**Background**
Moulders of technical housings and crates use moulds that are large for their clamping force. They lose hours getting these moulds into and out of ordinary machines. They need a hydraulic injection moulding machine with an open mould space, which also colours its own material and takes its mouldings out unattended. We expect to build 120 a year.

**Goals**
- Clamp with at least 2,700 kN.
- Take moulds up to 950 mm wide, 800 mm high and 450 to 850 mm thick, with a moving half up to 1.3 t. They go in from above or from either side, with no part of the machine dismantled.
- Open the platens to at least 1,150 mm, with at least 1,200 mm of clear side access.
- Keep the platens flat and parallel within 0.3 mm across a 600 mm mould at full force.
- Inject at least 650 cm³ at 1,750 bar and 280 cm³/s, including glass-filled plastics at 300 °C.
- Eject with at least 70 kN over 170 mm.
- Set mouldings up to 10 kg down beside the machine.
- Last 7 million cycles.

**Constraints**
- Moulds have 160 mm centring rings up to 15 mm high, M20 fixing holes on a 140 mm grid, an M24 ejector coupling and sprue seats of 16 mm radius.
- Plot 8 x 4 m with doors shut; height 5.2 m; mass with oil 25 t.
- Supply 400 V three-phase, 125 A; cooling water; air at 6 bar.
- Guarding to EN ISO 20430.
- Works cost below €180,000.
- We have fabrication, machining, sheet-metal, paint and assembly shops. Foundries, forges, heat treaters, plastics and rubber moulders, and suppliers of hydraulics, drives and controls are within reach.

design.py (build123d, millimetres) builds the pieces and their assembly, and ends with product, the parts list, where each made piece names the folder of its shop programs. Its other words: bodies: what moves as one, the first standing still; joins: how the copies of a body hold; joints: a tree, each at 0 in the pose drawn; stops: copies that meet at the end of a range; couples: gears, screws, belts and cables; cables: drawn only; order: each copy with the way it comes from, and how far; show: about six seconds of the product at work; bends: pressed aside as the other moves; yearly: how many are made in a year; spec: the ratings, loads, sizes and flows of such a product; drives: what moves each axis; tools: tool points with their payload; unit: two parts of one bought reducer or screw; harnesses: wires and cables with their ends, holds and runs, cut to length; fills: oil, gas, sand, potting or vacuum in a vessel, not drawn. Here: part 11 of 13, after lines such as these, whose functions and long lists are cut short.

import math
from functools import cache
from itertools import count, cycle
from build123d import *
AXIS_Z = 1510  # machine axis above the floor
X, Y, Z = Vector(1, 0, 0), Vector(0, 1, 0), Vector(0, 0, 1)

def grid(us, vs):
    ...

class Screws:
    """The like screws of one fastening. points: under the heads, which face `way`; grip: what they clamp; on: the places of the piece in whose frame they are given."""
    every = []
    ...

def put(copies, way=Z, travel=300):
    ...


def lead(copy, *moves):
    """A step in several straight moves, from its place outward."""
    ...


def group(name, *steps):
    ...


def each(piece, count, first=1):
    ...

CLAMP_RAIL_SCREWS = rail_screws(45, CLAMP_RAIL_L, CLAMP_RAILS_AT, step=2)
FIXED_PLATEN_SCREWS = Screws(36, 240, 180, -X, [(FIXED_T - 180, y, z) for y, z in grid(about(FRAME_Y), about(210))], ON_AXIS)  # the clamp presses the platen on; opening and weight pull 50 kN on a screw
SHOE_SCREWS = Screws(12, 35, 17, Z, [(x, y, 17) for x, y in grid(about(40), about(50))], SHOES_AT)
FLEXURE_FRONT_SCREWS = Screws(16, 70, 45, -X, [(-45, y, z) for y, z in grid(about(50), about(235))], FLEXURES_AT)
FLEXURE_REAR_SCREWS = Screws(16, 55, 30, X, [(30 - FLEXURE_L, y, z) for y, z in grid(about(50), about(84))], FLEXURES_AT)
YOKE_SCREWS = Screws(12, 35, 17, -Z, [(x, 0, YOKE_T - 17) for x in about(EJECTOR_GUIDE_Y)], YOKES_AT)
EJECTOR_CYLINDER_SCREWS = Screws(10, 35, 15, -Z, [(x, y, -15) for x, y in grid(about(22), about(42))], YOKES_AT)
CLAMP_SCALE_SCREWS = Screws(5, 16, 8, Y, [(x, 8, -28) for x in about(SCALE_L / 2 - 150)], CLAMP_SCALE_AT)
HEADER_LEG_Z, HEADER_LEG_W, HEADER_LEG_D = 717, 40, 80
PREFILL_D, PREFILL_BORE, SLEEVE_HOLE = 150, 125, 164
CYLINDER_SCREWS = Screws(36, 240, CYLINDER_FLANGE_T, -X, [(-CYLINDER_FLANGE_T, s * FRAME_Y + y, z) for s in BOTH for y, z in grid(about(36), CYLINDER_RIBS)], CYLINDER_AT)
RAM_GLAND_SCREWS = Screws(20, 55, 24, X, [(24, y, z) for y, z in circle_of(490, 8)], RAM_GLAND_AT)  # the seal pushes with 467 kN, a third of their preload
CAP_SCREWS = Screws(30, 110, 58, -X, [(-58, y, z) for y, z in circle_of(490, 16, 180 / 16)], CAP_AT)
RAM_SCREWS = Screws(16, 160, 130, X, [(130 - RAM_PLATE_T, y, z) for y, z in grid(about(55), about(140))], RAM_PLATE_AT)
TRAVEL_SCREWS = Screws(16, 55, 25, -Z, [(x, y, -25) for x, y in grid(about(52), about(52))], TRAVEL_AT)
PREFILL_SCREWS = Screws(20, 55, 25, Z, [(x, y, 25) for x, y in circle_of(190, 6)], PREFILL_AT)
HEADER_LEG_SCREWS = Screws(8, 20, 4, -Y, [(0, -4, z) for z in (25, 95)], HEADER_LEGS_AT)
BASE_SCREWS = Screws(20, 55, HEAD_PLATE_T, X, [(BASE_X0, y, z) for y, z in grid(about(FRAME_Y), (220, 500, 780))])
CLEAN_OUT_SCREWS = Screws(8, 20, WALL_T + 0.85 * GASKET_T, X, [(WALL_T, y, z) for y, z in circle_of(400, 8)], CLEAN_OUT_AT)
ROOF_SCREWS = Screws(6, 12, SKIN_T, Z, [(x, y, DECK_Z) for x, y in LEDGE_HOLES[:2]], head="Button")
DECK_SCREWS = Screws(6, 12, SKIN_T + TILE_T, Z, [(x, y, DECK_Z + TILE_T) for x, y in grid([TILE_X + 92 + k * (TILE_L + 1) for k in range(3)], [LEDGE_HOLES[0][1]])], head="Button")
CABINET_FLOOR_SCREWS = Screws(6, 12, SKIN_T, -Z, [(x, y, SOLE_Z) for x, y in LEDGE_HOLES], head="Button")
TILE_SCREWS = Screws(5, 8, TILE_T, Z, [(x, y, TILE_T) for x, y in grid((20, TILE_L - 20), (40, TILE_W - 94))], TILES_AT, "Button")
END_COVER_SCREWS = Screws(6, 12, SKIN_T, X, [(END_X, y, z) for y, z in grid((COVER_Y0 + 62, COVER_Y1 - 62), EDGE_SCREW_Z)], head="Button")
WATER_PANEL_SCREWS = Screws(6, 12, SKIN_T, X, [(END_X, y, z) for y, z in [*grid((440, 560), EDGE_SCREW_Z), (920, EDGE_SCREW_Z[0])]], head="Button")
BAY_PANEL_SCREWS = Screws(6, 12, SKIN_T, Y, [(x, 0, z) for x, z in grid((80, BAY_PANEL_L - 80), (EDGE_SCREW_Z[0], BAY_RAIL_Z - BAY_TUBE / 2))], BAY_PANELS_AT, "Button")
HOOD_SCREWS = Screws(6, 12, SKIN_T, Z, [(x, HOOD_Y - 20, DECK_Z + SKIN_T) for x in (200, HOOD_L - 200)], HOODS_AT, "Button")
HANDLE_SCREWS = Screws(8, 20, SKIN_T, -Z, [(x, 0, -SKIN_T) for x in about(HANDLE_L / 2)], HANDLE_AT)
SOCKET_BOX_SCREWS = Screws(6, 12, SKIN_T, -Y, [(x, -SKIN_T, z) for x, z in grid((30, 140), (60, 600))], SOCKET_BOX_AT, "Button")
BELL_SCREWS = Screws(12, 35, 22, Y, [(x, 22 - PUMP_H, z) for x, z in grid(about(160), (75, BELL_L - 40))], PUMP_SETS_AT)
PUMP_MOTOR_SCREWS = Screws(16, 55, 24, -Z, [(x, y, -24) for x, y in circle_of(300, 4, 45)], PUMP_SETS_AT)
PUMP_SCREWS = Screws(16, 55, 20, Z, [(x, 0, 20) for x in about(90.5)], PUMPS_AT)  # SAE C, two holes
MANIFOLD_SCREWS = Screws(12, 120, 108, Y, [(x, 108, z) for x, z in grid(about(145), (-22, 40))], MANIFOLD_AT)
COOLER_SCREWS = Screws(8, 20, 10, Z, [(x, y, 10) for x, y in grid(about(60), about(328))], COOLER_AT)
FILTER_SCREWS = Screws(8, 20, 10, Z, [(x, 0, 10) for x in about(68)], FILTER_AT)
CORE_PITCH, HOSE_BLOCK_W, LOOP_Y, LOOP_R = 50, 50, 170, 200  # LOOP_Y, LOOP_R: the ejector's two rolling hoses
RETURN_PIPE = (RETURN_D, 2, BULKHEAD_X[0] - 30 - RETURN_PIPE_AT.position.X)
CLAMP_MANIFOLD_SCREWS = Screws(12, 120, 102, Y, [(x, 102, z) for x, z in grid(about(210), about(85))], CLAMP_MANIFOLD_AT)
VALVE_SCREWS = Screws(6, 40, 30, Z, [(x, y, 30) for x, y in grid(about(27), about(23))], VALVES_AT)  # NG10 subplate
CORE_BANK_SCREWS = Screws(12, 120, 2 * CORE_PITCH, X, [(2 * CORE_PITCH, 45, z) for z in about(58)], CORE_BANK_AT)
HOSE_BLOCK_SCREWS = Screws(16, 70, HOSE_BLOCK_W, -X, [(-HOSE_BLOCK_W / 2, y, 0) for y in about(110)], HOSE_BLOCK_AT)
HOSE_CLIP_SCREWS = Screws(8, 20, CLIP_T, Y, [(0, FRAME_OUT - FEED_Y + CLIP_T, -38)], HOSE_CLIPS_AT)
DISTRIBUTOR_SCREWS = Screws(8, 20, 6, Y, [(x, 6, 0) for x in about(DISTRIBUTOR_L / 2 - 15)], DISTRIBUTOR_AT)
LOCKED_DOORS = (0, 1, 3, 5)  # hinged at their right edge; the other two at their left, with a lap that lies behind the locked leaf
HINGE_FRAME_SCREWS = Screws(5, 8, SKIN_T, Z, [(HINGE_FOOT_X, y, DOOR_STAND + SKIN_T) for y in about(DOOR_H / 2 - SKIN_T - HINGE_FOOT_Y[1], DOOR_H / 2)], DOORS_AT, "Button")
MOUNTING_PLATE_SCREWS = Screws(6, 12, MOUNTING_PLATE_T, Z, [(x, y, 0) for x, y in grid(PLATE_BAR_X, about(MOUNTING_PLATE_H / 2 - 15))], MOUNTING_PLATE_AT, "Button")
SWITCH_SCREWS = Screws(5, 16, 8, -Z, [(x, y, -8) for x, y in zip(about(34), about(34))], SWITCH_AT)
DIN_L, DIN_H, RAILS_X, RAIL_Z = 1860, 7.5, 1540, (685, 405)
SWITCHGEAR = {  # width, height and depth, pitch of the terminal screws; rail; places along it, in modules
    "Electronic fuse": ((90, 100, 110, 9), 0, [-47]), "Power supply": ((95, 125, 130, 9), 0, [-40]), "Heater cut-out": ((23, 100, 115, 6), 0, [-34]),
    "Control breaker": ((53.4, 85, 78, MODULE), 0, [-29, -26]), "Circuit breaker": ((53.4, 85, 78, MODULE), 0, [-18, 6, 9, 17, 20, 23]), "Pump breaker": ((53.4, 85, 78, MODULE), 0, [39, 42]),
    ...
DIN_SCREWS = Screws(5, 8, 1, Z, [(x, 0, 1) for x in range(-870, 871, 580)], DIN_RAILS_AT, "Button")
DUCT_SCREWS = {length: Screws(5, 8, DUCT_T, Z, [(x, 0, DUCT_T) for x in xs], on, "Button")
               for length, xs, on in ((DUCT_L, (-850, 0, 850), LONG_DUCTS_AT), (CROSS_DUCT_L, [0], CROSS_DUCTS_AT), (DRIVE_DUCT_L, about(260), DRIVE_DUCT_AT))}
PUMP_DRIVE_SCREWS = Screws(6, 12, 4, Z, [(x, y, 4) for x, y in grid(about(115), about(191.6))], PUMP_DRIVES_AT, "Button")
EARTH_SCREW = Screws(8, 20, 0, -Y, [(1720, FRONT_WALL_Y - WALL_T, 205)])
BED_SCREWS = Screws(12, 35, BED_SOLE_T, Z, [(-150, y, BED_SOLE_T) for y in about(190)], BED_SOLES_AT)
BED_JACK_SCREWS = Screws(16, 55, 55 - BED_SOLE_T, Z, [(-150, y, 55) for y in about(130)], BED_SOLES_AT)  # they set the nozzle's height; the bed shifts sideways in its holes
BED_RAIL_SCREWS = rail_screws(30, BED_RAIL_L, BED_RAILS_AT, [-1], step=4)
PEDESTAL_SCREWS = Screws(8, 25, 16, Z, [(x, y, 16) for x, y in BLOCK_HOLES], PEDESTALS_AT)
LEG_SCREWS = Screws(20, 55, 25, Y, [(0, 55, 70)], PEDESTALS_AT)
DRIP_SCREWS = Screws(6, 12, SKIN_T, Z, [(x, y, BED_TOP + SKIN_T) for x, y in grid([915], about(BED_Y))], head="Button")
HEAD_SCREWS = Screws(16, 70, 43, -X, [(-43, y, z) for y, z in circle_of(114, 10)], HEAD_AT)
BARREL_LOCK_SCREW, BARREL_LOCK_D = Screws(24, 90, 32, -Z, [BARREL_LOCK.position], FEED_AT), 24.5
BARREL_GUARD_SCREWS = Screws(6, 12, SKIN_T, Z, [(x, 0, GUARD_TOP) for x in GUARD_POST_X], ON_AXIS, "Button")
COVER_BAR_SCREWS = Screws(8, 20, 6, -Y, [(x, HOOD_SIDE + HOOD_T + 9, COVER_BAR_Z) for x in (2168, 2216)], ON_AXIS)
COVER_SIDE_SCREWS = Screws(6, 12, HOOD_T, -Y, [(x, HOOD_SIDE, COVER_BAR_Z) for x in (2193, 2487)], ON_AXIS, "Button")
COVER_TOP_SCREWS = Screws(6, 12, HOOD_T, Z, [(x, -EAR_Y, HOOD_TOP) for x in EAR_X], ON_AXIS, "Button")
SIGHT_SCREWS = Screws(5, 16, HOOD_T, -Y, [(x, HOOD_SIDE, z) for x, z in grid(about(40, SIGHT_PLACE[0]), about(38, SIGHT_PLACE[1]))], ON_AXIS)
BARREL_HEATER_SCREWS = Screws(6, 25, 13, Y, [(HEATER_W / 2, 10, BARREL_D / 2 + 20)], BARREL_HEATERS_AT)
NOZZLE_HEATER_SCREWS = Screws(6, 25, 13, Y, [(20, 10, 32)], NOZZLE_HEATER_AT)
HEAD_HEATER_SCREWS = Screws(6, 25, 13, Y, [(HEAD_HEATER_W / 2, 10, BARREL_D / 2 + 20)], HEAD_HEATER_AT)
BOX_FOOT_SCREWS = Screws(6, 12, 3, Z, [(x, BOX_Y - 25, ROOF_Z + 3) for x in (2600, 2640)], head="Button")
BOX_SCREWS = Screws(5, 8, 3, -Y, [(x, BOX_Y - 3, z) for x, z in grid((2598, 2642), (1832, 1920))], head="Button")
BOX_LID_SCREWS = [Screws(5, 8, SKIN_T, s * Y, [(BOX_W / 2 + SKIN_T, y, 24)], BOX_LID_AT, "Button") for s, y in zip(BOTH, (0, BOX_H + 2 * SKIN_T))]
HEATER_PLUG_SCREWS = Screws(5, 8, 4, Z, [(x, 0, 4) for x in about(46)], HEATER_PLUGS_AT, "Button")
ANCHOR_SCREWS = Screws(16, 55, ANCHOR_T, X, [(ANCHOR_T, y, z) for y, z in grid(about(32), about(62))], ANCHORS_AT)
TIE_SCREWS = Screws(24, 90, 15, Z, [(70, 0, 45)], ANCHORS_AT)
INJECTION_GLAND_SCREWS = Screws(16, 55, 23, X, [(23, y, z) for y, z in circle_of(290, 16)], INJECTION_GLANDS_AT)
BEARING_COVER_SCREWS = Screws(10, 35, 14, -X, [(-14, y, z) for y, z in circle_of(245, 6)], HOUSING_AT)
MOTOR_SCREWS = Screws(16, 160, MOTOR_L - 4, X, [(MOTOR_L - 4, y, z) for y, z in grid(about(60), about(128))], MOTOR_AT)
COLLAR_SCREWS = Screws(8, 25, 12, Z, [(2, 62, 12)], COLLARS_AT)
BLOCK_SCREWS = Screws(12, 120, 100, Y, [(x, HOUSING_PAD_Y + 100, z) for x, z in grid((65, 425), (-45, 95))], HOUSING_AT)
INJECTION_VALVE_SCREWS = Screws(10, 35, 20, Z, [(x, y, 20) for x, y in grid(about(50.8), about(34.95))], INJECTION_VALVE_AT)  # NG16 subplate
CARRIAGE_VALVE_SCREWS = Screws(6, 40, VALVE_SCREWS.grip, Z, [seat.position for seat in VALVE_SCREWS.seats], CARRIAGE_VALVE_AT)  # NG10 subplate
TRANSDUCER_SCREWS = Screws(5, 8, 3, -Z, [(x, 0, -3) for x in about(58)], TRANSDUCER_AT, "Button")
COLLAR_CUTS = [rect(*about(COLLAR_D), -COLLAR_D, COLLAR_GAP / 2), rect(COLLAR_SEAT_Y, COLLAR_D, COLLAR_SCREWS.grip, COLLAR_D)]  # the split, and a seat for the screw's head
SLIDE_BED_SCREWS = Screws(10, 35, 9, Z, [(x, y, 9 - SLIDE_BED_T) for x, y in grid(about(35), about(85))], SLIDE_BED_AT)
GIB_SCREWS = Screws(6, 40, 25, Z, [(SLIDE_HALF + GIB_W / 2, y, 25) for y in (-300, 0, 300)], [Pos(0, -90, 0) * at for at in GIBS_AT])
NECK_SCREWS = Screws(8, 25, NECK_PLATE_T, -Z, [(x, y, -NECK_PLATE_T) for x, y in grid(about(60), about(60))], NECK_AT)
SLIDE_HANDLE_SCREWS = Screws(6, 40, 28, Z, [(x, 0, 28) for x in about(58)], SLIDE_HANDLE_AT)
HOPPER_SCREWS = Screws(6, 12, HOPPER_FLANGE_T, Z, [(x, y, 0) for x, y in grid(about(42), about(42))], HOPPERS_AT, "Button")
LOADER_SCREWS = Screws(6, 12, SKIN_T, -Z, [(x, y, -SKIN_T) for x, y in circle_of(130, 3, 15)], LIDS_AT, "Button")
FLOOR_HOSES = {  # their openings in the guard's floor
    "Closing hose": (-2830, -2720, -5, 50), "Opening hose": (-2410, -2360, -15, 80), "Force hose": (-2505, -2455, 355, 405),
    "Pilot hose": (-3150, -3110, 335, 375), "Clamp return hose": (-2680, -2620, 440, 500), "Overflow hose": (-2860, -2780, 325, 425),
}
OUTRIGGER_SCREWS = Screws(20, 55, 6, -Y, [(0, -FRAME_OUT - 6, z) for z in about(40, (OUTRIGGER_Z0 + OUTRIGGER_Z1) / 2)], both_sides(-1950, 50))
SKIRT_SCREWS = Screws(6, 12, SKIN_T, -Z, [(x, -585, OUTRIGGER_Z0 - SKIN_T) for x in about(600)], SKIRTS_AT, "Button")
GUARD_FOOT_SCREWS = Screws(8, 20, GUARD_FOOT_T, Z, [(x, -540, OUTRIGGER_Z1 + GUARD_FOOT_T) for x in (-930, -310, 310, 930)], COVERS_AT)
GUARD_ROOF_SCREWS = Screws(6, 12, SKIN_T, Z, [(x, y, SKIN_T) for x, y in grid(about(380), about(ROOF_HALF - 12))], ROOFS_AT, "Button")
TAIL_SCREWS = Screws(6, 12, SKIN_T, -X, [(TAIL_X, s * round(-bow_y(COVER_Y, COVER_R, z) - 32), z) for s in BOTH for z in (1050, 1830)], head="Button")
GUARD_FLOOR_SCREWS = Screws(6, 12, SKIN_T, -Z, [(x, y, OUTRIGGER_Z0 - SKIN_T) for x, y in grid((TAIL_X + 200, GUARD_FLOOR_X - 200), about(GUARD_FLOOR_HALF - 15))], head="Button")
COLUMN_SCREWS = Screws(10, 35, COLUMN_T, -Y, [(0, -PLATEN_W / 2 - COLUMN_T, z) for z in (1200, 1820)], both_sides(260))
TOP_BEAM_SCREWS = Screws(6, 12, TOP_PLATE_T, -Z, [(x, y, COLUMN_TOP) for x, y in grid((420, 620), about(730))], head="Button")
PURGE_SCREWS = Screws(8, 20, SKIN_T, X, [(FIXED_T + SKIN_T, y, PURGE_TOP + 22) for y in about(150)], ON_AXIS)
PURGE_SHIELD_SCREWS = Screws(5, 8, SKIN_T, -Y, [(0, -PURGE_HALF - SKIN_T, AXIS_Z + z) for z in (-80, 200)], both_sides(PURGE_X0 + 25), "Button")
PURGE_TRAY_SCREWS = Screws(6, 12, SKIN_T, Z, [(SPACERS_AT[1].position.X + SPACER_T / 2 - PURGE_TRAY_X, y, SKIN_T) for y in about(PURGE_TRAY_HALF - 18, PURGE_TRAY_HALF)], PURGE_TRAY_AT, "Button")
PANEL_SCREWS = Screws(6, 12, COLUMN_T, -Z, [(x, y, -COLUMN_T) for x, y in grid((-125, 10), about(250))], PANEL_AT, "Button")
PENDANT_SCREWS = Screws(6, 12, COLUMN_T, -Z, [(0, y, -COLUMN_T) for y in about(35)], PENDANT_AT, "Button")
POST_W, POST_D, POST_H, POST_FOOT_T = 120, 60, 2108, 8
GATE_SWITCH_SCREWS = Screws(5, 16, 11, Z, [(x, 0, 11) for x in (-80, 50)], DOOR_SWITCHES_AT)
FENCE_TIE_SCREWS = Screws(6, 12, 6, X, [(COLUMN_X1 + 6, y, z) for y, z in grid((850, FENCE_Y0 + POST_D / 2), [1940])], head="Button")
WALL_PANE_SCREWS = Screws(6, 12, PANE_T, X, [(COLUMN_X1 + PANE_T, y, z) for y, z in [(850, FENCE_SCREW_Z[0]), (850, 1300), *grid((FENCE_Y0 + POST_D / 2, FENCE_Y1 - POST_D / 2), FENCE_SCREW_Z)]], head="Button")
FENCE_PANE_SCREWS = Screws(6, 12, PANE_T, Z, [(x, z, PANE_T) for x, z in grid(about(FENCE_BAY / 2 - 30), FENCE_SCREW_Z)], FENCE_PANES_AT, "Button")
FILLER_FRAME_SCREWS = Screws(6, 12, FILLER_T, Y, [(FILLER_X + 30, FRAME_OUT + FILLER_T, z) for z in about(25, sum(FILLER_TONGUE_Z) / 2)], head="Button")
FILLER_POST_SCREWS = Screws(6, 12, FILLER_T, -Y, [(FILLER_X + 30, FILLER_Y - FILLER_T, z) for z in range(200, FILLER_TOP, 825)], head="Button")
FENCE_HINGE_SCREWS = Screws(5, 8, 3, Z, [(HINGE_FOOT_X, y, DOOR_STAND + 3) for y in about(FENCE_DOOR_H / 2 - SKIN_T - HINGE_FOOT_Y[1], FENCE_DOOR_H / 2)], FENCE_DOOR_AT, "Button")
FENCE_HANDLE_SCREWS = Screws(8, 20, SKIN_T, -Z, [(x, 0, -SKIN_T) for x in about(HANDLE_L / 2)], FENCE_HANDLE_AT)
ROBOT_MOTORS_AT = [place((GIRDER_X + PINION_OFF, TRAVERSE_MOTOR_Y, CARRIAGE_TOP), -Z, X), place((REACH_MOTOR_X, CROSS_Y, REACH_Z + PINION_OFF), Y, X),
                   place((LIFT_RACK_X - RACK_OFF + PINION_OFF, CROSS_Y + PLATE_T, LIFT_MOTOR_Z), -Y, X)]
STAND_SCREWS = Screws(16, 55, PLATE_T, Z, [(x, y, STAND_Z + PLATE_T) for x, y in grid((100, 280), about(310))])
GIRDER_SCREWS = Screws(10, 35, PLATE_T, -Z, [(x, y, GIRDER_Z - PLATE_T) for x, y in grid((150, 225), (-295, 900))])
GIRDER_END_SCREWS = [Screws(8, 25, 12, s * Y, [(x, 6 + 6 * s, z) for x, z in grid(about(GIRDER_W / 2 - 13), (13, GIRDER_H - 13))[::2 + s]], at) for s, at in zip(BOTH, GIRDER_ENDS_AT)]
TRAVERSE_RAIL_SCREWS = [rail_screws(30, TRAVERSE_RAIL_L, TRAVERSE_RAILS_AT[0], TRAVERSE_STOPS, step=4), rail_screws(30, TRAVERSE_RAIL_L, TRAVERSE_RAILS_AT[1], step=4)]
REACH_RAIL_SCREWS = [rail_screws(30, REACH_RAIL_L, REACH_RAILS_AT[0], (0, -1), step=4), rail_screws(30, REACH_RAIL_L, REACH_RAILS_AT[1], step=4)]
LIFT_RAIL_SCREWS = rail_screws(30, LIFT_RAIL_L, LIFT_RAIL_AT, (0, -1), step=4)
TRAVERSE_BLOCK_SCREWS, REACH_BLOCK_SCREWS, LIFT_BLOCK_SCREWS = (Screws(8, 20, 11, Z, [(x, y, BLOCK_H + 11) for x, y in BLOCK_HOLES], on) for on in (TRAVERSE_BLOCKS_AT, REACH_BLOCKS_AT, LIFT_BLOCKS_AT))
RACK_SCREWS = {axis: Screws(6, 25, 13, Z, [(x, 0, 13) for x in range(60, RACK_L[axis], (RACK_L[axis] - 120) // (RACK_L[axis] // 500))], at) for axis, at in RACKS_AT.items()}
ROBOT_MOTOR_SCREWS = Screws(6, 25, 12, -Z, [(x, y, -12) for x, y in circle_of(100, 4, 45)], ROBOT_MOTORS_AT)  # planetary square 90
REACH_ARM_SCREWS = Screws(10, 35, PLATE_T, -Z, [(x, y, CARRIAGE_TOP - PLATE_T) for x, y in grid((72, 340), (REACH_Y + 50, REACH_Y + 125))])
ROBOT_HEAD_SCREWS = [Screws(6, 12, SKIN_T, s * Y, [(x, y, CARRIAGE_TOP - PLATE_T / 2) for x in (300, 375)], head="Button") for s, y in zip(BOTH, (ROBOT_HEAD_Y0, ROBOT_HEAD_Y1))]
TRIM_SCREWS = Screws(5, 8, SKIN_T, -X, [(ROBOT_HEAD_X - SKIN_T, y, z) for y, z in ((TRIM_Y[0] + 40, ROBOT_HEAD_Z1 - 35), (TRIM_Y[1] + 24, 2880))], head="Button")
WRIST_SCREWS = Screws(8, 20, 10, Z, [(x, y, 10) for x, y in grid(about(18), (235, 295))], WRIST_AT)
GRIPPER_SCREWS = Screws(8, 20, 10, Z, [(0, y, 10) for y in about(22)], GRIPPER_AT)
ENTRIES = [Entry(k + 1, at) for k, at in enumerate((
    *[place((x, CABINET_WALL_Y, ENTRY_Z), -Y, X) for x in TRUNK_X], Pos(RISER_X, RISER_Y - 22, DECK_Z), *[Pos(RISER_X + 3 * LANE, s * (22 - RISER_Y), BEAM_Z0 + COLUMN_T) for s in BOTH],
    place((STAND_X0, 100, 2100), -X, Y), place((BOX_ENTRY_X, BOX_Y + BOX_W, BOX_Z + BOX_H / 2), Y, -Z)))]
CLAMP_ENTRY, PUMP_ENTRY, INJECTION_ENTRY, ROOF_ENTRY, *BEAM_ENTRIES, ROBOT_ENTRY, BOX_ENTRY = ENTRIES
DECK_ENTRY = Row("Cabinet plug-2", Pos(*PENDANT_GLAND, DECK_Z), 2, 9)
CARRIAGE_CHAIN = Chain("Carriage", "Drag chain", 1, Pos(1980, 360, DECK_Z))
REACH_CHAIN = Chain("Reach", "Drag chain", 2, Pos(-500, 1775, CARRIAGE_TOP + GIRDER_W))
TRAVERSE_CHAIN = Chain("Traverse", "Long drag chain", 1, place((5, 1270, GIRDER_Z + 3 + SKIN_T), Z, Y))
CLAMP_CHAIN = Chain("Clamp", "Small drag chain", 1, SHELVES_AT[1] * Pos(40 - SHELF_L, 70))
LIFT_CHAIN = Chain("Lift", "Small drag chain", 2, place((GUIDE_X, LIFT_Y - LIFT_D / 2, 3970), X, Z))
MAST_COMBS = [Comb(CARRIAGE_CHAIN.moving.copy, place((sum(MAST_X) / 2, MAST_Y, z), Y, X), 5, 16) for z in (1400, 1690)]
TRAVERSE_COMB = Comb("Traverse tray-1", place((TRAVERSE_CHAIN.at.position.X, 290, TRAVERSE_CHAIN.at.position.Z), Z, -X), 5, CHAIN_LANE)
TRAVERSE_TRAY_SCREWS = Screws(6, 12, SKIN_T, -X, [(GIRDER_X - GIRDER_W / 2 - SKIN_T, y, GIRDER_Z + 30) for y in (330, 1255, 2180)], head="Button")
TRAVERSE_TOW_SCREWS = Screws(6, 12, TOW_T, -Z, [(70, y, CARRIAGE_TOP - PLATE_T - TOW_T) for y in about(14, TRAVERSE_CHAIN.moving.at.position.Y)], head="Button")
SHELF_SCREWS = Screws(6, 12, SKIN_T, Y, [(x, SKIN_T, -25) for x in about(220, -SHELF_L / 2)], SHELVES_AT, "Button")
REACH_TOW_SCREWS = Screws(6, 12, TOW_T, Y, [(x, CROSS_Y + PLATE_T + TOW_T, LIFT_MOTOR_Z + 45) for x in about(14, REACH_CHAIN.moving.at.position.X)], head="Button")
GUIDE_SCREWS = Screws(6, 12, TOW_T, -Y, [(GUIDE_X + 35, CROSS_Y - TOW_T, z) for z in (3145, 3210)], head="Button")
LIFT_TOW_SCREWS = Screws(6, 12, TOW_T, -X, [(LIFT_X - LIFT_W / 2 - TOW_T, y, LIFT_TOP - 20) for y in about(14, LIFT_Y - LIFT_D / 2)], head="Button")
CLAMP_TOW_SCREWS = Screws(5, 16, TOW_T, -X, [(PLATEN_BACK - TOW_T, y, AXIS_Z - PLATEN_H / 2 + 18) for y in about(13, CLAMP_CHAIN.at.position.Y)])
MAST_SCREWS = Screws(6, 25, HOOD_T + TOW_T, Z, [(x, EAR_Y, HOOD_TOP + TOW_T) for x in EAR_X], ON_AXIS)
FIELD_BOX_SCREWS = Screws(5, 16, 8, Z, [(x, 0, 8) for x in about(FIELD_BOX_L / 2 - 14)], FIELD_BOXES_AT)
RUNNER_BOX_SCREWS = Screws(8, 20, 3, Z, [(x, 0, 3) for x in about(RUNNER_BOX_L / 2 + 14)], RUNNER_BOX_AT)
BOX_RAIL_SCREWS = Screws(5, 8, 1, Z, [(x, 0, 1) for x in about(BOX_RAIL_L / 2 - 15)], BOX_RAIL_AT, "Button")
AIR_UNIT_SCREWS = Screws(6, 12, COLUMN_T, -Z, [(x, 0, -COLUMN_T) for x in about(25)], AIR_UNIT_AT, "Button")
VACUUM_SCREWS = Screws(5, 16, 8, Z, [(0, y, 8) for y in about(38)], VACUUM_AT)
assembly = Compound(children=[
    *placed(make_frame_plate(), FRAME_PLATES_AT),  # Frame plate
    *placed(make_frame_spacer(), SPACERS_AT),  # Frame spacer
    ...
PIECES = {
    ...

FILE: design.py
    **{s.piece: {"bought": f"ISO4762 M{s.size}x{s.length} 12.9", "finish": "blackened steel" if s.size > 6 else "zinc steel"} if s.piece.startswith("Cap")
       else {"bought": f"ISO7380 M{s.size}x{s.length}"} for s in Screws.every},
}

# ---------------------------------------------------------------- Order of assembly

SIDES = ((0, -Y), (1, Y))  # a side's number, and the way out on that side
DOORS = ["Control door-1", "Single door-1", "Left door-1", "Right door-1", "Left door-2", "Right door-2"]
WATER_PIPES = ["Cooling supply pipe-1", "Cooling return pipe-1", "Mould supply pipe-1", "Mould return pipe-1"]
OUTRIGGERS = each("Outrigger", 2)
HOPPER_KINDS = ("Main", "Colour")
ON_RAILS = [[copy for piece, (_, on, modules) in SWITCHGEAR.items() if on == rail for copy in each(piece, len(modules))] for rail in range(len(RAIL_Z))]


def nth(piece, k, count=1):
    """The k-th set of copies of a piece."""
    return each(piece, count, k * count + 1)


def unit(name, steps, *moves):
    """What is built aside and then brought in."""
    return [group(name, *steps), lead(f"@{name}", *moves)]


def laid(*hoses):
    """Hoses are threaded along their way, and then their unions are done up."""
    return [{"put": [f"{name}-1"], "in_place": "threaded"} for name in hoses]


def wound(copies):
    """Guide strips are cut to length and laid round in their grooves."""
    return {"put": copies, "in_place": "wound"}


def all_of(sets):
    return [step for screws in sets for step in screws.steps()]


FRAME_STEPS = [
    put(each("Frame foot", 4)), put(each("Frame sole", 2)), put(each("Foot nut", 4)), put("Long tray-2"), put("Frame plate-1", -Y), put(each("Frame spacer", 2), Y), put("Frame plate-2", Y),
    put("Cable shelf-2", -Y, 100), *SHELF_SCREWS.steps(1), put(each("Tie mount", 4, 3), -Y, 20), put(each("Tie mount", 2, 7), X, 20),
    put(each("Clamp rail", 2)), *CLAMP_RAIL_SCREWS.steps(), put(each("Clamp block", 2), X, 1100),
    put(each("Dowel", 4), -X, 50), lead("Fixed platen-1", -X * 200, Z * 1000), *FIXED_PLATEN_SCREWS.steps(further=175), put(each("Tie anchor", 2), X, 150), *ANCHOR_SCREWS.steps(),
]
RAM_STEPS = [put("Ram-1"), put("Ram plate-1", X, 50), *RAM_SCREWS.steps(further=70), put("Stop rod-2", X, 50), put(each("Flexure", 2), X), *FLEXURE_REAR_SCREWS.steps(0), *FLEXURE_REAR_SCREWS.steps(1)]
CYLINDER_STEPS = [
    put("Clamp cylinder-1", -X), *CYLINDER_SCREWS.steps(), put("Ram bush-1", X), put("Ram seal-1", X, 50), *unit("ram gland", [put("Ram gland-1"), put("Ram wiper-1", X, 20)], X * 50), *RAM_GLAND_SCREWS.steps(further=20),
    *unit("ram", RAM_STEPS, X * 1300, Z * 1100), *unit("guide piston", [put("Guide piston-1"), put("Piston O-ring-1", X, 60)], -X * 150),
    *unit("cylinder cap", [put("Cylinder cap-1"), put("Cap O-ring-1", X, 30)], -X * 100), *CAP_SCREWS.steps(), put("Holding valve-1", Y, 30), put(["Pressure transmitter-2", "Screw plug-5"], Z, 30),
    put(["Travel cylinder case-1", "Travel cylinder rod-1"], -X, 400), *TRAVEL_SCREWS.steps(),
]
EJECTOR_STEPS = [put("Ejector bar-1"), put(each("Ejector bush", 4), X, 60), put("Ejector rod-1", X, 60)]
PLATEN_STEPS = [
    put(each("Platen shoe", 2)), *SHOE_SCREWS.steps(),
    *unit("moving platen", [
        put("Moving platen-1"), put([*each("Ejector guide", 4), "Stop rod-1"], -X, 50), *unit("ejector", EJECTOR_STEPS, -X * 400), put(each("Ejector yoke", 2), -X, 50), *YOKE_SCREWS.steps(),
        *[put(nth("Ejector cylinder case", k) + nth("Ejector cylinder rod", k), -X, 100) for k in range(2)], *EJECTOR_CYLINDER_SCREWS.steps(further=25),
        put(["Ejector sensor case-1", "Ejector sensor rod-1"], -X, 60), put("Position magnet-1", -Z, 20), put([*each("Tie mount", 2), "Clamp tow-1"], -X, 20), *CLAMP_TOW_SCREWS.steps(),
    ], X * 450, Z * 1100),
    *FLEXURE_FRONT_SCREWS.steps(0), *FLEXURE_FRONT_SCREWS.steps(1), *[put(nth("Dowel", 4 + k), out, 60) for k, out in SIDES], *laid("Ejector forward link", "Ejector back link"),
]
BASE_STEPS = [
    *unit("base", [
        put("Base floor-1"), put(each("Base foot", 6), -Z, 100), put(each("Foot nut", 6, 5)),
        put("Base head plate-1", -X), put("Base rear wall-1"), put(["Tank front wall-1", "Tank end wall-1", *each("Base web", 2)], -Y), put("Down pipe-1", -Y), put("Tank union-1", -X, 50),
        put("Base front wall-1", -Y), put([*each("Short tray", 3), "Bay tray-1"], Z, 800), put("Short tray-6", -X, 100), put("Base top-1"),
        put([*each("Cabinet ledge", 2), *each("Plate bar", 4), "Long tray-1"], -Y), put([*each("Suction pipe", 2), *each("Bay post", 3), "Eye gusset-1"], Y), put(["Bay rail-1", *each("Lifting eye", 2)])], X * 800),
    *BASE_SCREWS.steps(further=100, then=[Y * 1600]), put("Clean-out gasket-1", X), put("Clean-out cover-1", X), *CLEAN_OUT_SCREWS.steps(),
    lead("Screw plug-1", X * 40, Z * 150, X * 300), put("Level gauge-1", Y, 700), put("Breather-1", Z, 30), put(each("Pipe bush", 2), -X, 40), put("Return pipe-1", -X, RETURN_PIPE[2] + 100),
]
PUMP_STEPS = [lead("Tie mount-9", Y * 100, X * 150, Y * 600), lead("Oil cooler-1", Y * 240, Z * 600), *COOLER_SCREWS.steps(), put("Water valve-1", Y, 500), put(each("Suction coupling", 2), Y, 500)]
for k in range(2):  # a pump set is longer than the gap between the bay's posts: it comes in through the open end
    PUMP_STEPS += [*unit(f"pump set {k + 1}", [
        put(nth("Pump motor case", k) + nth("Pump motor shaft", k)), put(nth("Pump coupling", k), X, 100), put(nth("Bell housing", k), X), *PUMP_MOTOR_SCREWS.steps(k),
        put(nth("Pump case", k) + nth("Pump shaft", k), X, 100), *PUMP_SCREWS.steps(k), put(nth("Set screw", k, 2), Z, 150)], Y * 40, Z * 260, X * 2200), *BELL_SCREWS.steps(k)]
PUMP_STEPS += [
    *unit("main manifold", [put("Main manifold-1"), put([*each("Check valve", 2), "Pressure transmitter-1"], Z, 80), put("Relief valve-1", -Z, 100)], Y * 100, X * 150, Y * 600),
    *MANIFOLD_SCREWS.steps(further=30, then=[X * 150, Y * 600]), lead(["Feed hose elbow-1", "Return hose elbow-1"], X * 25, Z * 500),
    *unit("oil filter", [put("Oil filter-1"), put("Tube O-ring-5", -Y, 10)], Y * 20, X * 20, Y * 700), *FILTER_SCREWS.steps(),
    *unit("clamp manifold", [put("Clamp manifold-1"), put(["Safety valve-1", *each("Directional valve", 3)], Y, 100), *VALVE_SCREWS.steps(),
                             *unit("core pulls", [put("Core pull bank-1"), put(each("Manifold O-ring", 2, 3), -X, 10)], X * 50), *CORE_BANK_SCREWS.steps(further=2 * CORE_PITCH)], Y * 300),
    *CLAMP_MANIFOLD_SCREWS.steps(further=30), put("Hose block-1", -X, 700), *HOSE_BLOCK_SCREWS.steps(), put("Water distributor-1", Y), *DISTRIBUTOR_SCREWS.steps(),
    put("Bus module-1", Y), *FIELD_BOX_SCREWS.steps(0, further=25), put("Hot runner box-1", Y), *RUNNER_BOX_SCREWS.steps(), *CLAMP_CHAIN.steps(),
    lead("Clamp transducer-1", Y * 50, X * 300, Z * 1200), *CLAMP_SCALE_SCREWS.steps(),
    *laid("First pump hose", "Second pump hose", "Cooler hose", "Filter hose", "Clamp feed hose", "Ejector forward hose", "Ejector back hose"),
    put(each("Hose clip", 2), Y, 60), *HOSE_CLIP_SCREWS.steps(),
]
PANEL_STEPS = [
    *unit("water panel", [put("Water panel-1"), put([*each("Water union", 4), *each("Port plug", 2)], X, 50), put(each("Union nut", 4), -X, 50)], X * 100), *WATER_PANEL_SCREWS.steps(),
    *laid("Cooling supply hose", "Cooling return hose", "Mould supply hose", "Mould return hose"),
    *unit("end cover", [put("End cover-1"), put("Bow handle-1", X), *HANDLE_SCREWS.steps()], X * 100), *END_COVER_SCREWS.steps(),
    *unit("socket panel", [put("Bay panel-3"), put("Socket box-1", Y), *SOCKET_BOX_SCREWS.steps()], Y * 100), put(each("Bay panel", 2), Y, 100), *BAY_PANEL_SCREWS.steps(), put(each("Port plug", 2, 3), Y, 30),
    lead(each("Bay hood", 2), Z * 5, Y * 50, Z * 300), *HOOD_SCREWS.steps(), *[put(pipe, X, 400) for pipe in reversed(WATER_PIPES)],
]


def door_steps(k):
    steps = [put(DOORS[k]), *[put(nth("Hinge leaf", n) + nth("Hinge arm", n), Y, 50) for n in (2 * k, 2 * k + 1)]]
    if k not in LOCKED_DOORS:
        steps.append(put(f"Lap seal-{k // 2}", -Y, 30))
    for n in locks_of(k):
        steps += [put(nth("Lock housing", n) + nth("Lock cam", n), -Y, 50), put(nth("Panel nut", n), Y, 50)]
    return steps


def locks_of(k):
    return [2 * LOCKED_DOORS.index(k) + n for n in range(2)] if k in LOCKED_DOORS else []


CABINET_STEPS = [
    put([entry.copy for entry in (CLAMP_ENTRY, PUMP_ENTRY, INJECTION_ENTRY)], -Y, 30), *EARTH_SCREW.steps(),
    put("Mounting plate-1", -Y), *MOUNTING_PLATE_SCREWS.steps(), put([*each("DIN rail", 2), *each("Pump drive", 2)], -Y), *DIN_SCREWS.steps(), *PUMP_DRIVE_SCREWS.steps(),
    put(each("Long duct", 2), -Y), put(each("Cross duct", 2), -Y), put("Drive duct-1", -Y), *all_of(DUCT_SCREWS.values()),
    *[put(devices, -Y, 50) for devices in ON_RAILS],
    *unit("cabinet", [
        put("Cabinet floor-1"), put(each("Cabinet mullion", 5)), put("Cabinet roof-1"), put("Short tray-4", Y), put([ROOF_ENTRY.copy, DECK_ENTRY.copy], Z, 30), put("Cabinet switch wall-1", X), put("Cabinet far wall-1", -X), put("Cabinet fascia-1", -Y),
        put(["Filter fan-1", "Cabinet plug-1", "Supply gland-1"], X, 150), put("Gland nut-1", -X, 30), put("Outlet filter-1", -X, 50),
        put(["Main switch plate-1", "Main switch handle-1"], X, 50), put("Main switch body-1", -X, 50), *SWITCH_SCREWS.steps(), put("Door seal-1", -Y, 30),
        *[step for k in range(6) for step in unit(f"door {k + 1}", door_steps(k), -Y * 100)], *HINGE_FRAME_SCREWS.steps(), put(each("Lock tongue", 8), Y, 20)], -Y * 400),
    *ROOF_SCREWS.steps(), *CABINET_FLOOR_SCREWS.steps(),
    put([*each("Tread plate", 2), "End tread plate-1"]), *TILE_SCREWS.steps(), *DECK_SCREWS.steps(),
]
BED_STEPS = [
    *unit("bed", [put(each("Bed sole", 3)), put(each("Bed cross tube", 3)), put(each("Bed cheek", 2)), put(each("Bed rail bar", 2))], Z * 300), *BED_JACK_SCREWS.steps(), *BED_SCREWS.steps(),
    put(["Purge tray-1", "Drip cover-1"], Z, 30), *PURGE_TRAY_SCREWS.steps(), *DRIP_SCREWS.steps(),
    put(each("Bed rail", 2)), *BED_RAIL_SCREWS.steps(), put(each("Guide block", 4), X, 1400), put(each("Rail stop", 2)),
    put(each("Pedestal", 4)), *PEDESTAL_SCREWS.steps(),
]
SHAFT_STEPS = [put("Drive shaft-1"), put(["Thrust shaft washer-1", "Thrust housing washer-1"], X, 350)]
SCREW_STEPS = [put("Screw-1"), *unit("check valve", [put("Screw tip-1"), put("Check ring-1", X, 120), put("Check seat-1", X, 70)], -X * 60)]
PISTON_STEPS = [put(each("Piston tube", 2)), put(each("Injection piston seal", 2), X, 420)]
ROD_STEPS = [put(each("Carriage rod", 2)), put(each("Carriage piston seal", 2), X, 60)]
HOUSING_STEPS = [
    put("Injection housing-1"), *unit("drive shaft", SHAFT_STEPS, -X * 500), put(["Radial inner ring-2", "Radial outer ring-2"], X, 80),
    *unit("bearing cover", [put("Bearing cover-1"), put("Shaft seal-1", X, 60), put(["Radial inner ring-1", "Radial outer ring-1"], X, 50)], -X * 200), *BEARING_COVER_SCREWS.steps(),
    wound(each("Tube guide ring", 2)), put(each("Injection rod seal", 2), -X, 60), put(each("Tube wiper", 2), -X, 30), *unit("piston tubes", PISTON_STEPS, X * 1100),
    *unit("injection glands", [put(each("Injection gland", 2)), wound(each("Tube guide ring", 2, 3)), put(each("Injection rod seal", 2, 3), X, 90),
                               put(each("Tube wiper", 2, 3), X, 60), put(each("Gland O-ring", 2), -X, 40)], X * 450),
    *INJECTION_GLAND_SCREWS.steps(),
    put(["Screw motor case-1", "Screw motor shaft-1"], X, 500), *MOTOR_SCREWS.steps(), put("Screw plug-3", -Z, 30), put("Screw plug-4", Z, 30),
    *unit("injection manifold", [
        put("Injection manifold-1"), put(each("Manifold O-ring", 2), -Y, 20), put("Injection valve-1"), *INJECTION_VALVE_SCREWS.steps(further=60), put(["Directional valve-4", "Screw plug-2"], Y, 50), *CARRIAGE_VALVE_SCREWS.steps(),
        put("Metering valve-1", X, 100), put(each("Tie mount", 2, 11), -Z, 20), put(["Pressure transmitter-3", "Feed hose end-1", "Return hose end-1"], -X, 40)], Y * 300),
    *BLOCK_SCREWS.steps(), put("Bus module-2", Y), *FIELD_BOX_SCREWS.steps(1, further=25), put("Screw transducer-1", -Z, 50), *TRANSDUCER_SCREWS.steps(then=[Y * 40, -Z * 100]),
    put(each("Hose end", 4), Z, 30), put(each("Motor hose", 2), Z, 20),
]
BARREL_STEPS = [put("Feed housing-1"), put("Barrel-1", -X, 400), put("Barrel nut-1", X, 50), *BARREL_LOCK_SCREW.steps(), put("Clamping lever-1", Z, 30), put(each("Barrel heater", 6), -X, 1100), *BARREL_HEATER_SCREWS.steps(),
                put(each("Thermocouple", 4), Z, 80), *laid("Throat link")]
TUBE_STEPS = [put(each("Tube nut", 2), -X, 150), put(each("Tube O-ring", 2), -X, 30), *unit("carriage rods", ROD_STEPS, -X * 150),
              *unit("rod glands", [put(each("Rod gland", 2)), put(each("Carriage rod seal", 2), -X, 40), put(each("Carriage rod wiper", 2), -X, 20)], -X * 760), *laid("Carriage link"),
              put(each("Tube O-ring", 2, 3), X, 30), put(each("Tube cap", 2), X, 60), put(["Elbow hose end-1", "Tee hose end-1"], X, 30), put("Link hose-1", -Z, 20)]
NOZZLE_STEPS = [put("Barrel head-1", -X, 100), *HEAD_SCREWS.steps(), put("Head heater-1", -X, 130), *HEAD_HEATER_SCREWS.steps(),
                put("Nozzle-1", -X, 60), put("Nozzle heater-1", -X, 100), *NOZZLE_HEATER_SCREWS.steps(),
                put(each("Guard post", 2), Z, 30), put("Barrel guard-1"), *BARREL_GUARD_SCREWS.steps()]
INJECTION_STEPS = [
    *unit("injection unit", [
        *HOUSING_STEPS, *unit("barrel", BARREL_STEPS, -X * 700), *unit("screw", SCREW_STEPS, -X * 1700), put("Collar half-1", Z, 100), put("Collar half-2", -Z, 100), *COLLAR_SCREWS.steps(),
        *TUBE_STEPS, put(each("Tie bar", 2), -X, 80), *NOZZLE_STEPS], X * 120, Z * 1000),
    *LEG_SCREWS.steps(), *TIE_SCREWS.steps(),
]
HOOD_STEPS = [
    put("Cover bar-1", -Y, 50), *COVER_BAR_SCREWS.steps(),
    *unit("injection cover", [put("Injection cover-1"), put("Cable shield-1"), put("Sight pane-1", Y, 50), *SIGHT_SCREWS.steps()], Z * 500), *COVER_TOP_SCREWS.steps(), *COVER_SIDE_SCREWS.steps(),
    put("Carriage tow-1", Y), *MAST_SCREWS.steps(),
    *unit("terminal box", [put("Terminal box-1"), put("Sensor tab-1"), put("Box rail-1", -X, 120), *BOX_RAIL_SCREWS.steps(), put(BOX_ENTRY.copy, Y, 30),
                           put("Box angle-1", -Y, 50), *BOX_SCREWS.steps()], Z * 300), *BOX_FOOT_SCREWS.steps(), put("Terminal row-3", -X, 120),
    *unit("slide bed", [put("Slide bed-1"), put("Drain spout-1", -Z)], Z * 400), *SLIDE_BED_SCREWS.steps(), put(each("Slide gib", 2)), *GIB_SCREWS.steps(),
]
LID_STEPS = [put("Terminal box lid-1", -X, 50), *all_of(BOX_LID_SCREWS), put(each("Heater plug", 2), -X, 50), *HEATER_PLUG_SCREWS.steps()]


def hopper_steps(k):
    sides = each(f"{HOPPER_KINDS[k]} hopper side", 4)
    loader = [*nth("Loader base", k), *nth("Loader body", k), *nth("Loader head", k), *(["Loader valve-1"], ["Loader riser-1", "Loader control-1"])[k]]
    return [*unit(f"hopper {k + 1}", [put(nth("Hopper flange", k)), *[put(side, way, 100) for side, way in zip(sides, (Y, -X, -Y, X))]], Z * 100), *HOPPER_SCREWS.steps(k),
            *unit(f"loader {k + 1}", [put(loader), put(f"{HOPPER_KINDS[k]} hopper lid-1", -Z, 50), *LOADER_SCREWS.steps(k)], Z * 100),
            *[put(latch, way, 40) for latch, way in zip(nth("Lid latch", k, 4), (Y, -X, -Y, X))]]


DOSING_STEPS = [
    put("Slide plate-1"), put("Slide riser-1"), put("Neck plate-1"), put("Clamping lever-2", Z, 30), put("Slide handle-1", -Y, 50), *SLIDE_HANDLE_SCREWS.steps(),
    put(["Dosing neck-1", *each("Dosing knob", 4)]), *NECK_SCREWS.steps(), *hopper_steps(0), *hopper_steps(1),
]


def gate_steps(k, out):
    return [put(nth("Gate foot band", k)), put(nth("Gate hanger", k, 2), -out), put(nth("Gate rib", k, 3)), put(nth("Gate end plate", 2 * k), -X, 30), put(nth("Gate top band", k)),
            put(nth("Gate guide strip", k), -out), put(nth("Gate end plate", 2 * k + 1), X, 30),
            put(nth("Gate stile", k), out), put(nth("Switch tongue", k), X, 30), put(nth("Gate pane", k), out), put(nth("Gate wheel", k, 2), -out, 50)]


GUARD_STEPS = [step for k, out in SIDES for step in unit(f"outrigger {k + 1}", [put(OUTRIGGERS[k]), put(nth("Gate track", k))], out * 10, -X * 100, out * 600)]
GUARD_STEPS += [
    *OUTRIGGER_SCREWS.steps(), put(each("Skirt", 4), -Z, 30), *SKIRT_SCREWS.steps(),
    *unit("header tank", [put("Header tank shell-1"), put(each("Header tank end", 2)), put(["Inlet pipe-1", "Overflow pipe-1"], Z, 700), put("Header tank lid-1"), put(each("Header tank leg", 3), -Z),
                          put("Tank sleeve-1", -Y, 30), put("Prefill valve-1", -Y, 200), put("Prefill O-ring-1", -Y, 20)], Z * 1200),
    *[lead(screw, Y * 60, Z * (math.copysign(PREFILL_D, high) - high), -X * 600) for screw, at in zip(PREFILL_SCREWS.copies, PREFILL_SCREWS.places) for high in [at.position.Z - AXIS_Z]],
    *HEADER_LEG_SCREWS.steps(further=HEADER_LEG_D), lead("Guard floor-1", -Z * 40, -X * 1200), *GUARD_FLOOR_SCREWS.steps(), *laid(*FLOOR_HOSES),
]
for k, out in SIDES:
    behind, beside = [GUARD_FOOT_SCREWS.of(k)[n:n + 2] for n in (2 * k, 2 - 2 * k)]  # as they lie to the frame
    GUARD_STEPS += [
        *unit(f"clamp cover {k + 1}", [put(nth("Cover foot", k)), put(nth("Cover rib", k, 3)), put(nth("Cover beam", k)), put(nth("Long cover skin", k) + nth("Short cover skin", k), out),
                                       put(nth("Top roller", k, 2), Z, 30)], Z * 80, out * 600),
        lead(behind, Z * 60, -out * 200, -X * 900), lead(beside, Z * 60, -X * 150, Z * 1200),
        put(nth("Buffer", 2 * k), Z, 20), *unit(f"gate {k + 1}", gate_steps(k, out), -X * 3700), put(nth("Buffer", 2 * k + 1), Z, 20)]
GUARD_STEPS += [put(each("Guard roof", 2), Z, 50), *GUARD_ROOF_SCREWS.steps(), put("Breather-2", Z, 80), put("Tail panel-1", -X), *TAIL_SCREWS.steps()]

COLUMN_STEPS = [
    put("Purge tunnel-1", Z, 700), *PURGE_SCREWS.steps(), put("Purge shield-1", Z, 500), *PURGE_SHIELD_SCREWS.steps(),
    *unit("front column", [
        put("Front column-1"), put("Side wall-1", X), put("Side sill-1", Y), put(["Column head cover-1", "Notice box-1"], -Y), put("Short tray-5", Z, 600), put("Column top plate-1"), put("Column cap-1"),
        lead(["Door switch-1", "Gate sensor-1"], X * 120, Y * 500), *GATE_SWITCH_SCREWS.steps(0, further=30),
        put("Tie mount-10", -Y, 20), put(["Beacon base-1", "Beacon lamp-1"], Z, 30), put("Panel nut-9", -Z, 30), put("Touch panel-1", -Y), put(["Touch screen-1", "Panel knob-1"], -Y, 50), *PANEL_SCREWS.steps(),
        put("Robot pendant-1", -Y, 30), *PENDANT_SCREWS.steps(), *[put(nth("Stop collar", k) + nth("Stop button", k), -Y, 30) for k in range(2)]], -Y * 500),
    *unit("rear column", [put("Rear column-1"), put("Column top plate-2"), put("Column cap-2"),
                          lead(["Door switch-2", "Gate sensor-2"], X * 120, -Y * 500), *GATE_SWITCH_SCREWS.steps(1, further=30),
                          put("Air unit-1", -Y, 500), *AIR_UNIT_SCREWS.steps(), put(["Stop collar-3", "Stop button-3"], Y, 30), put("Panel nut-10", -Y, 30)], Y * 500), *COLUMN_SCREWS.steps(),
    *unit("top beam", [put("Top beam-1"), put(each("Top beam end", 2))], Z * 300), *TOP_BEAM_SCREWS.steps(), put([entry.copy for entry in BEAM_ENTRIES]),
]
FENCE_DOOR_STEPS = [put("Fence door-1"), put("Switch tongue-3", X, 30), *[put(nth("Hinge leaf", n) + nth("Hinge arm", n), X, 50) for n in (12, 13)], put("Fence door pane-1", X),
                    put("Bow handle-2", -X), *FENCE_HANDLE_SCREWS.steps()]
FENCE_STEPS = [
    put("Fence filler-1", Y, 600), *FILLER_FRAME_SCREWS.steps(),
    *unit("fence", [put(each("Post foot", 5)), put(each("Fence post", 5)), put([*each("Fence rail", 3), "Wall head panel-1"]), put("Wall top panel-1")], Y * 500),
    put("Fence tie-1", X, 50), *FENCE_TIE_SCREWS.steps(), *FILLER_POST_SCREWS.steps(),
    put("Wall pane-1", X, 50), *WALL_PANE_SCREWS.steps(), put(each("Fence pane", 2), Y), *FENCE_PANE_SCREWS.steps(),
    put("Door switch-3", Y, 50), *GATE_SWITCH_SCREWS.steps(2, further=30), *unit("fence door", FENCE_DOOR_STEPS, -X * 100), *FENCE_HINGE_SCREWS.steps(further=POST_W),
]


def robot_motor_steps(k):
    way = ROBOT_MOTORS_AT[k].z_axis.direction
    return [put(nth("Robot motor case", k) + nth("Robot motor shaft", k), -way, 100), *ROBOT_MOTOR_SCREWS.steps(k), put(nth("Pinion", k), way, 50),
            put(nth("Pinion screw", k), ROBOT_MOTORS_AT[k].y_axis.direction, 20)]


TRAVERSE_STEPS = [
    *unit("traverse carriage", [put("Traverse plate-1"), *robot_motor_steps(0)], Z * 100), *TRAVERSE_BLOCK_SCREWS.steps(),
    put("Reach arm-1"), *REACH_ARM_SCREWS.steps(), put("Cable shelf-1", Y), *SHELF_SCREWS.steps(0), put("Traverse tow-1", -X), *TRAVERSE_TOW_SCREWS.steps(),
    put([*each("Reach rail", 2), "Arm rack-1"], -Y), *all_of([*REACH_RAIL_SCREWS, RACK_SCREWS["reach"]]),
    *unit("robot head", [put("Robot head cover-1"), put("Robot head trim-1", X), *TRIM_SCREWS.steps()], X * 300), *all_of(ROBOT_HEAD_SCREWS),
]
REACH_STEPS = unit("cross carriage", [
    put("Cross plate-1"), put(each("Guide block", 4, 9), Y, 50), *REACH_BLOCK_SCREWS.steps(), put(each("Guide block", 2, 13), -Y, 50), *LIFT_BLOCK_SCREWS.steps(),
    *robot_motor_steps(1), *robot_motor_steps(2), put("Reach tow-1"), *REACH_TOW_SCREWS.steps(), put("Lift mast-1"), *GUIDE_SCREWS.steps()], -X * 1300)
GRIPPER_STEPS = [put("Gripper plate-1", -X, 50), *GRIPPER_SCREWS.steps(), put(each("Suction cup", 4), -X, 30)]
LIFT_STEPS = [
    *unit("lift arm", [put("Lift arm-1"), put(["Lift rail-1", "Arm rack-2"], Y), *LIFT_RAIL_SCREWS.steps(), *RACK_SCREWS["lift"].steps()], Z * 700),
    put(each("Rail stop", 2, 7), Y, 30), put(["Wrist case-1", "Wrist yoke-1"], -X, 50), *WRIST_SCREWS.steps(), *GRIPPER_STEPS,
    put("Vacuum generator-1", X, 50), *VACUUM_SCREWS.steps(further=30), put("Lift tow-1"), *LIFT_TOW_SCREWS.steps(),
]
ROBOT_STEPS = [
    *unit("robot stand", [put("Stand foot-1"), put(each("Stand web", 2)), put(each("Stand side", 2)), put(each("Stand rib", 2), X), put("Stand head-1")], Z * 300), *STAND_SCREWS.steps(),
    put("Traverse beam-1"), *GIRDER_SCREWS.steps(), put([*each("Traverse rail", 2), "Traverse rack-1"]), *all_of([*TRAVERSE_RAIL_SCREWS, RACK_SCREWS["traverse"]]),
    put(each("Guide block", 4, 5), Y, 700), put(each("Rail stop", 2, 3)), *TRAVERSE_STEPS,
    *[put(nth("Beam end plate", k), out) for k, out in SIDES], *all_of(GIRDER_END_SCREWS),
    *REACH_STEPS, put(each("Rail stop", 2, 5), -Y, 30), *LIFT_STEPS,
    put(ROBOT_ENTRY.copy, -X, 30), lead("Traverse tray-1", -X * 10, -Z * 100), *TRAVERSE_TRAY_SCREWS.steps(),
    *all_of((TRAVERSE_CHAIN, REACH_CHAIN, LIFT_CHAIN)),
]
DECK_STEPS = [put("Suction wand-1", Z, 100), put(["Dosing terminal-1", "Dosing screen-1"], Z, 100), *unit("tray", [put("Tray-1"), put("Tray rest-1")], Z * 100)]


# ---------------------------------------------------------------- Joins

def joined(kind, firsts, seconds):
    """Each of the first to each of the second."""
    firsts, seconds = ([c] if isinstance(c, str) else c for c in (firsts, seconds))
    return [[a, b, kind] for a, b in grid(firsts, seconds)]


def paired(kind, firsts, seconds):
    return [[a, b, kind] for a, b in zip(firsts, seconds)]


def welds(firsts, seconds):
    return joined("weld", firsts, seconds)


BULKHEADS = ["Tank front wall-1", "Tank end wall-1", *each("Base web", 2)]
JOINS = [
    *welds([*each("Frame spacer", 2), *each("Frame sole", 2)], each("Frame plate", 2)), *paired("press", each("Dowel", 6), each("Frame plate", 2) * 2 + ["Moving platen-1"] * 2),
    *joined("rests", "Moving platen-1", each("Platen shoe", 2)),
    *joined("press", ["Ram bush-1", "Ram seal-1"], "Clamp cylinder-1"), *joined("press", each("Ejector bush", 4), "Ejector bar-1"),
    *welds([*each("Header tank end", 2), "Header tank lid-1", "Header tank leg-3", "Inlet pipe-1", "Overflow pipe-1"], "Header tank shell-1"), *welds(each("Header tank end", 2), "Header tank lid-1"),
    *paired("weld", each("Header tank leg", 2), each("Header tank end", 2)),
    *welds(["Base head plate-1", "Base front wall-1", "Base rear wall-1", *BULKHEADS], ["Base floor-1", "Base top-1"]), *welds(["Base head plate-1", *BULKHEADS], ["Base front wall-1", "Base rear wall-1"]),
    *welds([*each("Cabinet ledge", 2), *each("Plate bar", 4), "Long tray-1"], "Base front wall-1"), *welds(each("Lifting eye", 2), "Base top-1"), *welds(each("Suction pipe", 2), "Base rear wall-1"),
    *welds(each("Bay post", 3), ["Base floor-1", "Bay rail-1"]), *welds("Bay rail-1", "Base head plate-1"), *welds("Eye gusset-1", ["Base rear wall-1", "Base top-1"]),
    *paired("press", ["Ram wiper-1", "Cap O-ring-1"], ["Ram gland-1", "Cylinder cap-1"]), *joined("snap", "Tank sleeve-1", "Header tank shell-1"), *welds("Down pipe-1", "Base rear wall-1"), *welds("Tank union-1", "Tank front wall-1"),  # the O-ring is stretched into its groove
    *paired("press", each("Pipe bush", 2), ["Frame spacer-1", "Base head plate-1"]), *paired("clamp", each("Suction coupling", 2) * 2, [*each("Suction pipe", 2), *each("Pump case", 2)]),
    *joined("crimp", "Tank union-1", "Return pipe-1"), *joined("crimp", "Overflow hose-1", ["Return pipe-1", "Overflow pipe-1"]), *joined("crimp", "Clamp return hose-1", "Inlet pipe-1"),  # cutting rings, which can be undone
    *paired("weld", each("Switch tongue", 3), ["Gate end plate-2", "Gate end plate-4", "Fence door-1"]),
    *paired("weld", each("Water union", 4), WATER_PIPES),
    *paired("snap", ["Filter fan-1", "Outlet filter-1"], ["Cabinet switch wall-1", "Cabinet far wall-1"]),
    *[join for k, door in enumerate([*DOORS, "Fence door-1"]) for join in welds(nth("Hinge leaf", k, 2), door)],
    *joined("glue", "Door seal-1", ["Cabinet roof-1", "Cabinet floor-1"]), *paired("glue", each("Lap seal", 2), each("Left door", 2)),
    *paired("snap", each("Port plug", 4), ["Water panel-1"] * 2 + each("Bay panel", 2)), *paired("snap", each("Cabinet plug", 2), ["Cabinet switch wall-1", "Cabinet roof-1"]),
    *welds([*each("Cabinet mullion", 5), "Cabinet switch wall-1", "Cabinet far wall-1", "Cabinet fascia-1"], ["Cabinet roof-1", "Cabinet floor-1"]),
    *welds(each("Short tray", 3), "Base front wall-1"), *welds(["Bay tray-1", "Short tray-6"], "Base rear wall-1"), *welds("Long tray-2", each("Frame sole", 2)),
    *paired("weld", each("Short tray", 2, 4), ["Cabinet roof-1", "Front column-1"]), *joined("snap", "Terminal row-3", "Box rail-1"),
    *paired("press", [entry.copy for entry in ENTRIES + BEAM_ENTRIES], [*["Base front wall-1"] * 3, "Cabinet roof-1", *each("Column top plate", 2), "Stand side-1", "Terminal box-1", *["Top beam-1"] * 2]),
    *[join for k, devices in enumerate(ON_RAILS) for join in joined("snap", devices, nth("DIN rail", k))],
    *welds([*each("Bed sole", 3), *each("Bed cross tube", 3)], each("Bed cheek", 2)), *paired("weld", each("Bed rail bar", 2), each("Bed cheek", 2)),
    *joined("clamp", each("Barrel heater", 6), "Barrel-1"), *paired("clamp", ["Head heater-1", "Nozzle heater-1"], ["Barrel head-1", "Nozzle-1"]),
    *joined("press", [*each("Radial inner ring", 2), "Thrust shaft washer-1"], "Drive shaft-1"), *joined("press", ["Shaft seal-1", "Radial outer ring-1"], "Bearing cover-1"),
    *joined("press", "Radial outer ring-2", "Injection housing-1"),
    *paired("press", [*each("Carriage rod wiper", 2), *each("Tube wiper", 4), *each("Gland O-ring", 2)], [*each("Rod gland", 2), *["Injection housing-1"] * 2, *each("Injection gland", 2) * 2]),  # the O-rings are stretched into their grooves
    *paired("crimp", each("Hose end", 4), each("Motor hose", 2) * 2), *joined("crimp", ["Elbow hose end-1", "Tee hose end-1"], "Link hose-1"),
    *welds("Cable shield-1", "Injection cover-1"), *welds("Sensor tab-1", "Terminal box-1"), *welds("Drain spout-1", "Slide bed-1"), *welds("Slide riser-1", ["Slide plate-1", "Neck plate-1"]),
    *joined("rests", "Suction wand-1", ["Tread plate-2", "End tread plate-1"]), *joined("rests", "Dosing terminal-1", "Tread plate-1"), *joined("rests", "Tray-1", "End tread plate-1"), *welds("Tray rest-1", "Tray-1"),
    *welds(["Side wall-1", "Column head cover-1", "Column top plate-1"], "Front column-1"), *welds(["Side sill-1", "Notice box-1"], "Side wall-1"),
    *welds("Column top plate-2", "Rear column-1"), *paired("weld", each("Column cap", 2), each("Column top plate", 2)), *welds(each("Top beam end", 2), "Top beam-1"),
    *paired("weld", each("Post foot", 5), each("Fence post", 5)), *welds(["Wall head panel-1", "Wall top panel-1"], each("Fence post", 2)),
    *[join for k in (1, 2, 3) for join in welds(f"Fence rail-{k}", each("Fence post", 2, k + 1))],
    *joined("glue", "Fence door pane-1", "Fence door-1"), *joined("glue", "Touch screen-1", "Touch panel-1"), *joined("press", "Panel knob-1", "Touch panel-1"),
